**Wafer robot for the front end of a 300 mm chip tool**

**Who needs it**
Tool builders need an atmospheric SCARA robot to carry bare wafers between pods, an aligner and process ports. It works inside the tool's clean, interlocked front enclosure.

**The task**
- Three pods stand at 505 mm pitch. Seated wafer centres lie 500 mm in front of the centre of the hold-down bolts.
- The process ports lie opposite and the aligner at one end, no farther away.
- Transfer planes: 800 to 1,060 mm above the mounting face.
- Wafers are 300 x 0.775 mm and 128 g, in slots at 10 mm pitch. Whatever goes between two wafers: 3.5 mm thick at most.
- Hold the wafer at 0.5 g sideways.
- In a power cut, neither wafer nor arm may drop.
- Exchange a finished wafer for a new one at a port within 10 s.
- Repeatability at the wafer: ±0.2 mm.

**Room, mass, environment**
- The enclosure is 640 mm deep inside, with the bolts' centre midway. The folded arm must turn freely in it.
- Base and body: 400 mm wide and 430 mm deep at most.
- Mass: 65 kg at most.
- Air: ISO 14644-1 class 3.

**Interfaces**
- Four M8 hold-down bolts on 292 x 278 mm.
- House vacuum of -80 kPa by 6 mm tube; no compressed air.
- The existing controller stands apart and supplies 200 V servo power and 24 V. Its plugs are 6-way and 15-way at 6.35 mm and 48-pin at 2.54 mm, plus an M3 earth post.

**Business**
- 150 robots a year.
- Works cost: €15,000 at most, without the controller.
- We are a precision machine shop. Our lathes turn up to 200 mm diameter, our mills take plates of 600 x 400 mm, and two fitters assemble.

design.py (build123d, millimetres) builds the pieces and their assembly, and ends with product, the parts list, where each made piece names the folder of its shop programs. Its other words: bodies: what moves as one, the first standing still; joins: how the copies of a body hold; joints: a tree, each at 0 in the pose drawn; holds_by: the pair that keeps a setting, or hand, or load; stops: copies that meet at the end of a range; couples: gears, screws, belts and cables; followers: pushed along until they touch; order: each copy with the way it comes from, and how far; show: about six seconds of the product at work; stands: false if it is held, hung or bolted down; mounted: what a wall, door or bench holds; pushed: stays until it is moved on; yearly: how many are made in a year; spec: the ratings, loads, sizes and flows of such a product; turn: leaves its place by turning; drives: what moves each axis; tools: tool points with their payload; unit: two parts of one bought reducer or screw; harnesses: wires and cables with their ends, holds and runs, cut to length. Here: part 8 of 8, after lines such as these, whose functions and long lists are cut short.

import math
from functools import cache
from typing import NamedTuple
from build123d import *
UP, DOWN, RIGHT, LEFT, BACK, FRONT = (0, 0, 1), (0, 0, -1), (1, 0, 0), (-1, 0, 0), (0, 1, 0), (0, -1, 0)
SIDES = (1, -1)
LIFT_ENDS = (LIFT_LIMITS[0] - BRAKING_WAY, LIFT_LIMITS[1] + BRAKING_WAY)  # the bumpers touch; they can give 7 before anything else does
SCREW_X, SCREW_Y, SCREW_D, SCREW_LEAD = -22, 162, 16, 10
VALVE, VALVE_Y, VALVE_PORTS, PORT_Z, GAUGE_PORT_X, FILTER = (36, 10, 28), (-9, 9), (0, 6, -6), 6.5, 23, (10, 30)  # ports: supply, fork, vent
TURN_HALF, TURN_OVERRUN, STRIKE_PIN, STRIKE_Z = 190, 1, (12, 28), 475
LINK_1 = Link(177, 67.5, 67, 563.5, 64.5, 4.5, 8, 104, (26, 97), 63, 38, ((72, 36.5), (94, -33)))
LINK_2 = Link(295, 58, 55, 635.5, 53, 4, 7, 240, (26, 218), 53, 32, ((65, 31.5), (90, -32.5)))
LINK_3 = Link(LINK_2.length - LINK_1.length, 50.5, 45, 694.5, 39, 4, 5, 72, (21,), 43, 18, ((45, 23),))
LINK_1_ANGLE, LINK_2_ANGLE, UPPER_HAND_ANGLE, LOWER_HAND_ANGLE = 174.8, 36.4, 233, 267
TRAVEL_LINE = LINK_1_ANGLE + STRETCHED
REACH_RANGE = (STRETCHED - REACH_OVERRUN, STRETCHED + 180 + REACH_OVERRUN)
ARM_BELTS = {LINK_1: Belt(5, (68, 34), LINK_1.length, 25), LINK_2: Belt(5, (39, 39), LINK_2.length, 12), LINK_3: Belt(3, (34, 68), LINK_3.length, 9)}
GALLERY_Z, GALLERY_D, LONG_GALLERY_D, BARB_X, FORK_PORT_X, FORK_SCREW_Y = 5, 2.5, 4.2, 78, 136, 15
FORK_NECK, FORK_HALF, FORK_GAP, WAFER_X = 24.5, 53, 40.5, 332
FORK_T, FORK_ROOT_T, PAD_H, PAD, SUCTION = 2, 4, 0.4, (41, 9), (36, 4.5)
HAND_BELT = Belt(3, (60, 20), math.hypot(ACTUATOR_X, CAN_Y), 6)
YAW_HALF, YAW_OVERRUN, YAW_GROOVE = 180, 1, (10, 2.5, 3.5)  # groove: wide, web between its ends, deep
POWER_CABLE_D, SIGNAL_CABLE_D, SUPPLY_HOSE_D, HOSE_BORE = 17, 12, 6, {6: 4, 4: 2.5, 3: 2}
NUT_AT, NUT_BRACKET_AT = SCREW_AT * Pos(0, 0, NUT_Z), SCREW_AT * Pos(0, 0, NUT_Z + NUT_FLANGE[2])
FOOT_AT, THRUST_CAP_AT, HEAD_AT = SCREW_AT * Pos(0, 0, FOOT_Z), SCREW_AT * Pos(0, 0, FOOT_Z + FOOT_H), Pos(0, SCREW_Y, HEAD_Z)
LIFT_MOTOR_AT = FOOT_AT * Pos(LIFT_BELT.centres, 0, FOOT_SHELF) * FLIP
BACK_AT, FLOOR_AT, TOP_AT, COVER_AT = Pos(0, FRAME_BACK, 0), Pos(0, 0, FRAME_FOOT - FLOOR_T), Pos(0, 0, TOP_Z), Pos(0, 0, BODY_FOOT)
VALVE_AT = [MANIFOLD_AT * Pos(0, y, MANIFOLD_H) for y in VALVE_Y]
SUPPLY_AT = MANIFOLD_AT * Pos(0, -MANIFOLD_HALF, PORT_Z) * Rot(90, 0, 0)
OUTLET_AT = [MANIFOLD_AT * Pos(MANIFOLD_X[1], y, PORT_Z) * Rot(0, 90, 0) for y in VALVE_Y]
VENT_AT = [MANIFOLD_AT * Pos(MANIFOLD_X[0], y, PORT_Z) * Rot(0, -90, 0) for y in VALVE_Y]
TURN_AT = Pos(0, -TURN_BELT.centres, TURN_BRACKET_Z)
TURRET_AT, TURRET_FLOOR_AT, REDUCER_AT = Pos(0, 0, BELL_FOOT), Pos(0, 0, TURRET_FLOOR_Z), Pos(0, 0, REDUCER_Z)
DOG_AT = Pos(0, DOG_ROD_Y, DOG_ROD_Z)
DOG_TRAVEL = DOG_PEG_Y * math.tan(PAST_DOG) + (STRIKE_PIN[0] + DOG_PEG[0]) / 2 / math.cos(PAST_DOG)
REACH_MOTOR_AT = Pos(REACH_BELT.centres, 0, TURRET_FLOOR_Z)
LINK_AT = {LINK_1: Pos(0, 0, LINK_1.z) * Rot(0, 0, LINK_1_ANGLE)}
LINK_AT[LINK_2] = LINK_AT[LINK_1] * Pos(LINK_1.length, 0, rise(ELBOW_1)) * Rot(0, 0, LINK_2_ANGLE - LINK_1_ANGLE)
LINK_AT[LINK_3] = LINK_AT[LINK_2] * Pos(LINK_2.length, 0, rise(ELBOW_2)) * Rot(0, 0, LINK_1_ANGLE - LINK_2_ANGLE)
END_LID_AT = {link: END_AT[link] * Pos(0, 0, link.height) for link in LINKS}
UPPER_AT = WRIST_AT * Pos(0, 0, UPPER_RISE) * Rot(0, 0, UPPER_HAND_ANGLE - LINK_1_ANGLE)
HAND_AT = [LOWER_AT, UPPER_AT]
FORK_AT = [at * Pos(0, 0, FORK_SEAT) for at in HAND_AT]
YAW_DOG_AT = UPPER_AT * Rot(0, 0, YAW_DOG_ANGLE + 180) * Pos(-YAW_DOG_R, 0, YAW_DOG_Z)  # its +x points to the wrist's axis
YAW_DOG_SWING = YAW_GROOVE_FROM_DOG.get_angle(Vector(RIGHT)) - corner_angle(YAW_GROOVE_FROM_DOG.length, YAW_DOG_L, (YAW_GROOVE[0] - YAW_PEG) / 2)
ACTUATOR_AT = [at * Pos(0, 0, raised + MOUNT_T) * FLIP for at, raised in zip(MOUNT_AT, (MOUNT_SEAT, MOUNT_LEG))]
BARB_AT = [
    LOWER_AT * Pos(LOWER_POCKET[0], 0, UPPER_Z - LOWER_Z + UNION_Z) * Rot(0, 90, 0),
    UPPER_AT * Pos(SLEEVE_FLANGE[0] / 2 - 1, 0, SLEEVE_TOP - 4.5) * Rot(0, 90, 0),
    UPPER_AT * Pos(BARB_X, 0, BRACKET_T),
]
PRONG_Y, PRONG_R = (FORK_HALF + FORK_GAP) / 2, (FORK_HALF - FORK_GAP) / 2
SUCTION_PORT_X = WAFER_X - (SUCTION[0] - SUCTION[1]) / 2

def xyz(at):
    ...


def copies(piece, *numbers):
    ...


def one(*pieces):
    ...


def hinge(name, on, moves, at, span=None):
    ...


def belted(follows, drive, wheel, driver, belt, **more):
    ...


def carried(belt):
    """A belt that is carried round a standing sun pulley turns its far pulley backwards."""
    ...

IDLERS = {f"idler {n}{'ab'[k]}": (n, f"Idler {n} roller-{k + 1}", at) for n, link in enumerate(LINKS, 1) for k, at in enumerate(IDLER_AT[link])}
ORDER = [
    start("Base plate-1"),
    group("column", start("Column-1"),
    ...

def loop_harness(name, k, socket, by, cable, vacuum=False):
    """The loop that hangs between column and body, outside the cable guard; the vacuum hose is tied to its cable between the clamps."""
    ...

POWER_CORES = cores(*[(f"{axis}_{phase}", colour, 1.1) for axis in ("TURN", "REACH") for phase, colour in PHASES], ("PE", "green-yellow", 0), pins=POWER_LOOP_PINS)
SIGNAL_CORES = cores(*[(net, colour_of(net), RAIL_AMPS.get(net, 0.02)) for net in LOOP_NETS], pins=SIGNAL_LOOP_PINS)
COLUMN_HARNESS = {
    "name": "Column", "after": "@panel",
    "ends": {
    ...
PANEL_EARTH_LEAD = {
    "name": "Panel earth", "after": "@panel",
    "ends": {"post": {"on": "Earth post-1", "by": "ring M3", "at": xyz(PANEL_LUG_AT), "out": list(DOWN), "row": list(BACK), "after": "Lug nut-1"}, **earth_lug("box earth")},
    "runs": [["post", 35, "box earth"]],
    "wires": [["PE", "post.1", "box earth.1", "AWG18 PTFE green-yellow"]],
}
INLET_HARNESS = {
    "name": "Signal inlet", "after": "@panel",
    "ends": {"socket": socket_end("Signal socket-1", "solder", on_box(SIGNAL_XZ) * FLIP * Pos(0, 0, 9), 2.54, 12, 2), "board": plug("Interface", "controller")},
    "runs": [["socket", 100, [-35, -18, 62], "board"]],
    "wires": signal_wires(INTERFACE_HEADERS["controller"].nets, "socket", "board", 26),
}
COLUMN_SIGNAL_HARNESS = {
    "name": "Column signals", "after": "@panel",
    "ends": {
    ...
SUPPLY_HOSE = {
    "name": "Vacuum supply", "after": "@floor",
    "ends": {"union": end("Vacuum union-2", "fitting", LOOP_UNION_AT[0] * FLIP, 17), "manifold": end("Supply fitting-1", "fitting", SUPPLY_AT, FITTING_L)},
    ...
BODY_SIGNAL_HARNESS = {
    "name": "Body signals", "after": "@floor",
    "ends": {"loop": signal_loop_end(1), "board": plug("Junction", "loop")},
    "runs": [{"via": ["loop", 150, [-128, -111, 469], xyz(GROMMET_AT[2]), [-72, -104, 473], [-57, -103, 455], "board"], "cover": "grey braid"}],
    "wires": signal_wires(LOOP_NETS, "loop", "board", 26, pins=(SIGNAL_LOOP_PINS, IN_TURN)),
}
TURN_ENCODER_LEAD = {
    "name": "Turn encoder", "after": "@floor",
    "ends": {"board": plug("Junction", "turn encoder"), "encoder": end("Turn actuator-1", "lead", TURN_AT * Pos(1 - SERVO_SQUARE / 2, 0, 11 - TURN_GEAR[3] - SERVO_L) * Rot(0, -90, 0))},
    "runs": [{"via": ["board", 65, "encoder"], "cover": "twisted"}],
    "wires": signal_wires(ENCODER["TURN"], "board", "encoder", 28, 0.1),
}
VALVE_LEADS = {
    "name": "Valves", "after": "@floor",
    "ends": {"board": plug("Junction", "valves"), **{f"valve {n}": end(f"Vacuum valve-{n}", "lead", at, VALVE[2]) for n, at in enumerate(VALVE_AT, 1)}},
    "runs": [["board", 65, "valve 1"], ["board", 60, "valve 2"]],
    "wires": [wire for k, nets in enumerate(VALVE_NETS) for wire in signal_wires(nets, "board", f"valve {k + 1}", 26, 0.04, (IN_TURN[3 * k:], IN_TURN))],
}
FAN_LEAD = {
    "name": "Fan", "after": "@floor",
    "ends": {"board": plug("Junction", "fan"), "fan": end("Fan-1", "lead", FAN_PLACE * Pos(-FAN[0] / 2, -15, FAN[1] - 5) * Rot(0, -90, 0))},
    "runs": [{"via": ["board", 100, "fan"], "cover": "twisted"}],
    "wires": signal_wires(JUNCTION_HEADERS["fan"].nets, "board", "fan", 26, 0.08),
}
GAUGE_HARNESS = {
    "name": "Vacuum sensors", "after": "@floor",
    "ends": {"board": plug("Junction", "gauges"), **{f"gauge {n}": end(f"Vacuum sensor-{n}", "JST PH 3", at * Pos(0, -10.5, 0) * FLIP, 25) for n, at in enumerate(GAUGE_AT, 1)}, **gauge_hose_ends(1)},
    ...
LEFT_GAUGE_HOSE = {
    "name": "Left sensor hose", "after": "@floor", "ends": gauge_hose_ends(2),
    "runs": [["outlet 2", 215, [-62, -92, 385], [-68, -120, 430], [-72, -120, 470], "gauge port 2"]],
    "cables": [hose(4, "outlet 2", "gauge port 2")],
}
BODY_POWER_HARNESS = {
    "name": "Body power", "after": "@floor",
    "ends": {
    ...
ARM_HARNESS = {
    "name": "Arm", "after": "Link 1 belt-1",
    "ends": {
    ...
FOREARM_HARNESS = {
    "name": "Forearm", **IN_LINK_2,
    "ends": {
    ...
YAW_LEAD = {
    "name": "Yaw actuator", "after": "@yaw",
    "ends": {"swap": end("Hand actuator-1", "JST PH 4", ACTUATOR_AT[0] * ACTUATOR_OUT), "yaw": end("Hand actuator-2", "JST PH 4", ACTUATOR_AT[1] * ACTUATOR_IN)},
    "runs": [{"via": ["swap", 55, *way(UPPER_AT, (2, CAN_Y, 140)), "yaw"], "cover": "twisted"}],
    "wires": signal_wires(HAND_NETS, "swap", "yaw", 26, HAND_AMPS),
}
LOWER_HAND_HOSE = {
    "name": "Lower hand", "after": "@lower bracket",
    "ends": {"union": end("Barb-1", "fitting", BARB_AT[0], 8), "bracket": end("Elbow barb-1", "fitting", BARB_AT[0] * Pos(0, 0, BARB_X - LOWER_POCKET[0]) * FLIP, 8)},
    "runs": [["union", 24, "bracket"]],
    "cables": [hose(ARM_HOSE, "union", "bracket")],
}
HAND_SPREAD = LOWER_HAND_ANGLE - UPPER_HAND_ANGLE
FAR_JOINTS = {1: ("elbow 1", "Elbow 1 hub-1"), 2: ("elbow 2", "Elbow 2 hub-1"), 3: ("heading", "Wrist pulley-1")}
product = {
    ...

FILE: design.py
    "joints": [
        {"name": "lift", "type": "slide", "on": "frame", "moves": "body", "at": xyz(NUT_AT), "axis": list(UP), "range": list(LIFT_ENDS)},
        hinge("lift screw", "frame", "lift screw", FOOT_AT),
        hinge("lift rotor", "frame", "lift rotor", LIFT_MOTOR_AT),
        hinge("turn", "body", "turret", TOP_AT, (-TURN_HALF, TURN_HALF)),
        {"name": "turn dog", "type": "slide", "on": "body", "moves": "turn dog", "at": xyz(DOG_AT), "axis": list(RIGHT), "range": [-DOG_TRAVEL, DOG_TRAVEL]},
        hinge("turn rotor", "body", "turn rotor", TURN_AT),
        hinge("reach", "turret", "link 1", TOP_AT, REACH_RANGE),
        hinge("reach input", "turret", "reach input", REDUCER_AT),
        hinge("reach rotor", "turret", "reach rotor", REACH_MOTOR_AT),
        hinge("elbow 1", "link 1", "link 2", LINK_AT[LINK_2], sorted(-2 * a for a in REACH_RANGE)),
        hinge("elbow 2", "link 2", "link 3", LINK_AT[LINK_3], [2 * a for a in REACH_RANGE]),
        hinge("heading", "link 3", "wrist shaft", END_LID_AT[LINK_3], sorted(-a for a in REACH_RANGE)),
        *[hinge(name, f"link {n}", name, at) for name, (n, _, at) in IDLERS.items()],
        hinge("yaw", "wrist shaft", "upper hand", UPPER_AT, (-YAW_HALF, YAW_HALF)),
        hinge("yaw dog", "upper hand", "yaw dog", YAW_DOG_AT, (-YAW_DOG_SWING, YAW_DOG_SWING)) | {"holds_by": ["Wave washer-1", "Yaw dog-1"]},
        hinge("yaw rotor", "upper hand", "yaw rotor", ACTUATOR_AT[1]),
        hinge("swap", "upper hand", "lower hand", UPPER_AT, (-HAND_SPREAD, 180 - HAND_SPREAD)),  # no line crosses this joint, and it has no stop
        hinge("swap rotor", "upper hand", "swap rotor", ACTUATOR_AT[0]),
    ],
    "stops": [
        *[{"joint": "lift", "at": at, "between": one("Carriage", bumper)} for at, bumper in zip(LIFT_ENDS, ("Lower bumper", "Upper bumper"))],
        *[{"joint": "reach", "at": at, "between": one("Buffer sleeve", "Clamp ring")} for at in REACH_RANGE],
        *[{"joint": "turn dog", "at": s * DOG_TRAVEL, "between": ["Turn dog-1", f"Turn buffer-{n}"]} for n, s in enumerate(SIDES, 1)],
        *[{"joint": "yaw dog", "at": s * YAW_DOG_SWING, "between": one("Yaw buffer", "Wrist housing")} for s in SIDES],
    ],
    "followers": [{"joint": "turn dog", "between": one("Turn dog", "Strike pin"), "pushed": True}, {"joint": "yaw dog", "between": one("Yaw dog", "Yaw pulley"), "pushed": True}],
    "couples": [
        {"follows": "lift screw", "drive": "lift", "ratio": -360 / SCREW_LEAD, "between": one("Ball screw", "Ball nut"), "unit": True},
        *[belted("lift rotor", "lift screw", *one("Lift pinion", "Screw pulley"), belt) for belt in copies("Lift belt", 1, 2)],
        belted("turn rotor", "turn", *one("Turn pinion", "Turret", "Turn belt")),
        {"follows": "reach input", "drive": "reach", "ratio": -50, "between": one("Reducer input", "Reducer output"), "unit": True},
        belted("reach rotor", "reach input", *one("Reach pinion", "Input pulley", "Reach belt")),
        belted("elbow 1", "reach", *one("Elbow 1 hub", "Sun pulley", "Link 1 belt"), **carried(ARM_BELTS[LINK_1])),
        belted("elbow 2", "elbow 1", *one("Elbow 2 hub", "Elbow 1 pulley", "Link 2 belt"), **carried(ARM_BELTS[LINK_2])),
        belted("heading", "elbow 2", *one("Wrist pulley", "Elbow 2 pulley", "Link 3 belt"), **carried(ARM_BELTS[LINK_3])),
        *[belted(name, FAR_JOINTS[n][0], roller, FAR_JOINTS[n][1], f"Link {n} belt-1") for name, (n, roller, _) in IDLERS.items()],
        belted("yaw rotor", "yaw", "Hand pinion-2", "Yaw pulley-1", "Hand belt-2", **carried(HAND_BELT)),
        belted("swap rotor", "swap", "Hand pinion-1", "Lower hand-1", "Hand belt-1"),
    ],
    "drives": [
        {"joint": "lift", "by": one("Lift motor", "Lift motor shaft"), "rated": 520, "peak": 1500, "speed": 300, "brake": True},  # 0.48 N m, belt 2:1, lead 10
        {"joint": "turn", "by": one("Turn actuator", "Turn actuator shaft"), "rated": 16, "peak": 38, "speed": 360},  # 0.32 N m, gear 30:1, belt 2.5:1
        {"joint": "reach", "by": one("Reach motor", "Reach motor shaft"), "rated": 18, "peak": 55, "speed": 160},  # 0.32 N m, belt 2:1, gear 50:1
        {"joint": "yaw", "by": ["Hand actuator-2", "Hand actuator shaft-2"], "rated": 1.1, "peak": 2.6, "speed": 300},  # 0.4 N m after the gear, belt 3:1
        {"joint": "swap", "by": one("Hand actuator", "Hand actuator shaft"), "rated": 1.1, "peak": 2.6, "speed": 300},  # the two rotary seals drag with 0.25 N m
    ],
    "tools": [{"on": f"Fork-{n}", "at": xyz(at * Pos(WAFER_X, 0, FORK_T + PAD_H)), "payload_kg": 0.5} for n, at in enumerate(FORK_AT, 1)],  # 1 kg on the wrist
    "stands": False,
    "mounted": ["Base plate-1"],  # by the tool's four M8 bolts through the jacks
    # Supplies come from the controller, which stands apart on 208 V, 5 A with the drives and the stop circuit; its lines end at the connector box.
    #   Lift power socket: lift motor 200 V 1.6 A and its spring brake 24 V 0.3 A, by the Column harness.
    #   Arm power socket: turn and reach motors 200 V 1.1 A each, by Column, Power loop and Body power; no low-voltage line shares their connectors.
    #   Signal socket: 24 V 0.6 A to the Interface board, which makes 5 V for three encoders and feeds three lift sensors; by Column signals, Signal loop and Body signals
    #     to the Junction board, which feeds two valves, two vacuum sensors and the fan. A switched 24 V 1.4 A takes the same way, and Arm and Forearm, to the two hand actuators.
    #   Vacuum union: -80 kPa to the manifold by Column, Power loop and Vacuum supply, and from the valves through their filters to the forks by Arm, Forearm and Lower hand; each valve vents its fork through a breather.
    #   Earth: both power sockets and the connector box are wired to bare spots on the base; the loop, both motors and the wrist each have their own on the body's floor.
    #     The screens of the lift and reach encoder cables are earthed at the motor and at the board.
    "harnesses": [
        loop_harness("Power loop", 0, "Power loop socket", "M23 power 8", {"kind": "7x1.5 screened robot cable black, 600 V", "d": POWER_CABLE_D, "cores": POWER_CORES}, vacuum=True),
        loop_harness("Signal loop", 1, "Loop socket", "M23 19", {"kind": "18x0.34 screened robot cable white, twisted pairs", "d": SIGNAL_CABLE_D, "cores": SIGNAL_CORES}),
        COLUMN_HARNESS, PANEL_EARTH_LEAD, INLET_HARNESS, COLUMN_SIGNAL_HARNESS,
        SUPPLY_HOSE, BODY_POWER_HARNESS, BODY_SIGNAL_HARNESS, TURN_ENCODER_LEAD, VALVE_LEADS, FAN_LEAD, GAUGE_HARNESS, LEFT_GAUGE_HOSE,
        ARM_HARNESS, FOREARM_HARNESS, YAW_LEAD, LOWER_HAND_HOSE,
    ],
    "order": ORDER,
    "show": [
        {"move": {"lift": 250, "turn": -TRAVEL_LINE, "yaw": 90 + TRAVEL_LINE - UPPER_HAND_ANGLE, "swap": 90 - HAND_SPREAD}, "seconds": 1.6},
        {"move": {"reach": 85}, "seconds": 1.1},
        {"move": {"lift": 260}, "seconds": 0.5},
        {"move": {"reach": 0}, "seconds": 1.1},
        {"move": {"lift": 0, "turn": 0, "yaw": 0, "swap": 0}, "seconds": 1.7},
    ],
    "spec": {
        "grams": 50000,
        "size": [None, None, 916], "wafer": 300, "range_c": [15, 35], "volts": 200, "watts": 380,
        "mates": [
            *[[f"Fork-{n}", "end effector 300", xyz(at * Pos(WAFER_X, 0, FORK_T + PAD_H)), list(UP)] for n, at in enumerate(FORK_AT, 1)],
            ["Vacuum union-1", "push-in 6"], ["Earth post-1", "M3"], ["Base plate-1", "holes 292 x 278"],
        ],
        "flows": [{"of": "air", "bar": 0.8, "in": xyz(inlet), "out": xyz(outlet), "bore": 0.5} for inlet, outlet in (  # grip vacuum: forks, rotary union, manifold, vents
            *[(fork * Pos(SUCTION_PORT_X, PRONG_Y, FORK_T - 0.5), hand * Pos(BARB_X, 0, GALLERY_Z)) for fork, hand in zip(FORK_AT, HAND_AT)],
            BARB_AT[:2],
            *[(outlet, SUPPLY_AT) for outlet in OUTLET_AT],
            *[(vent * Pos(0, 0, 4), valve * Pos(VALVE_PORTS[2], 0, 2)) for vent, valve in zip(VENT_AT, VALVE_AT)],
        )],
    },
}
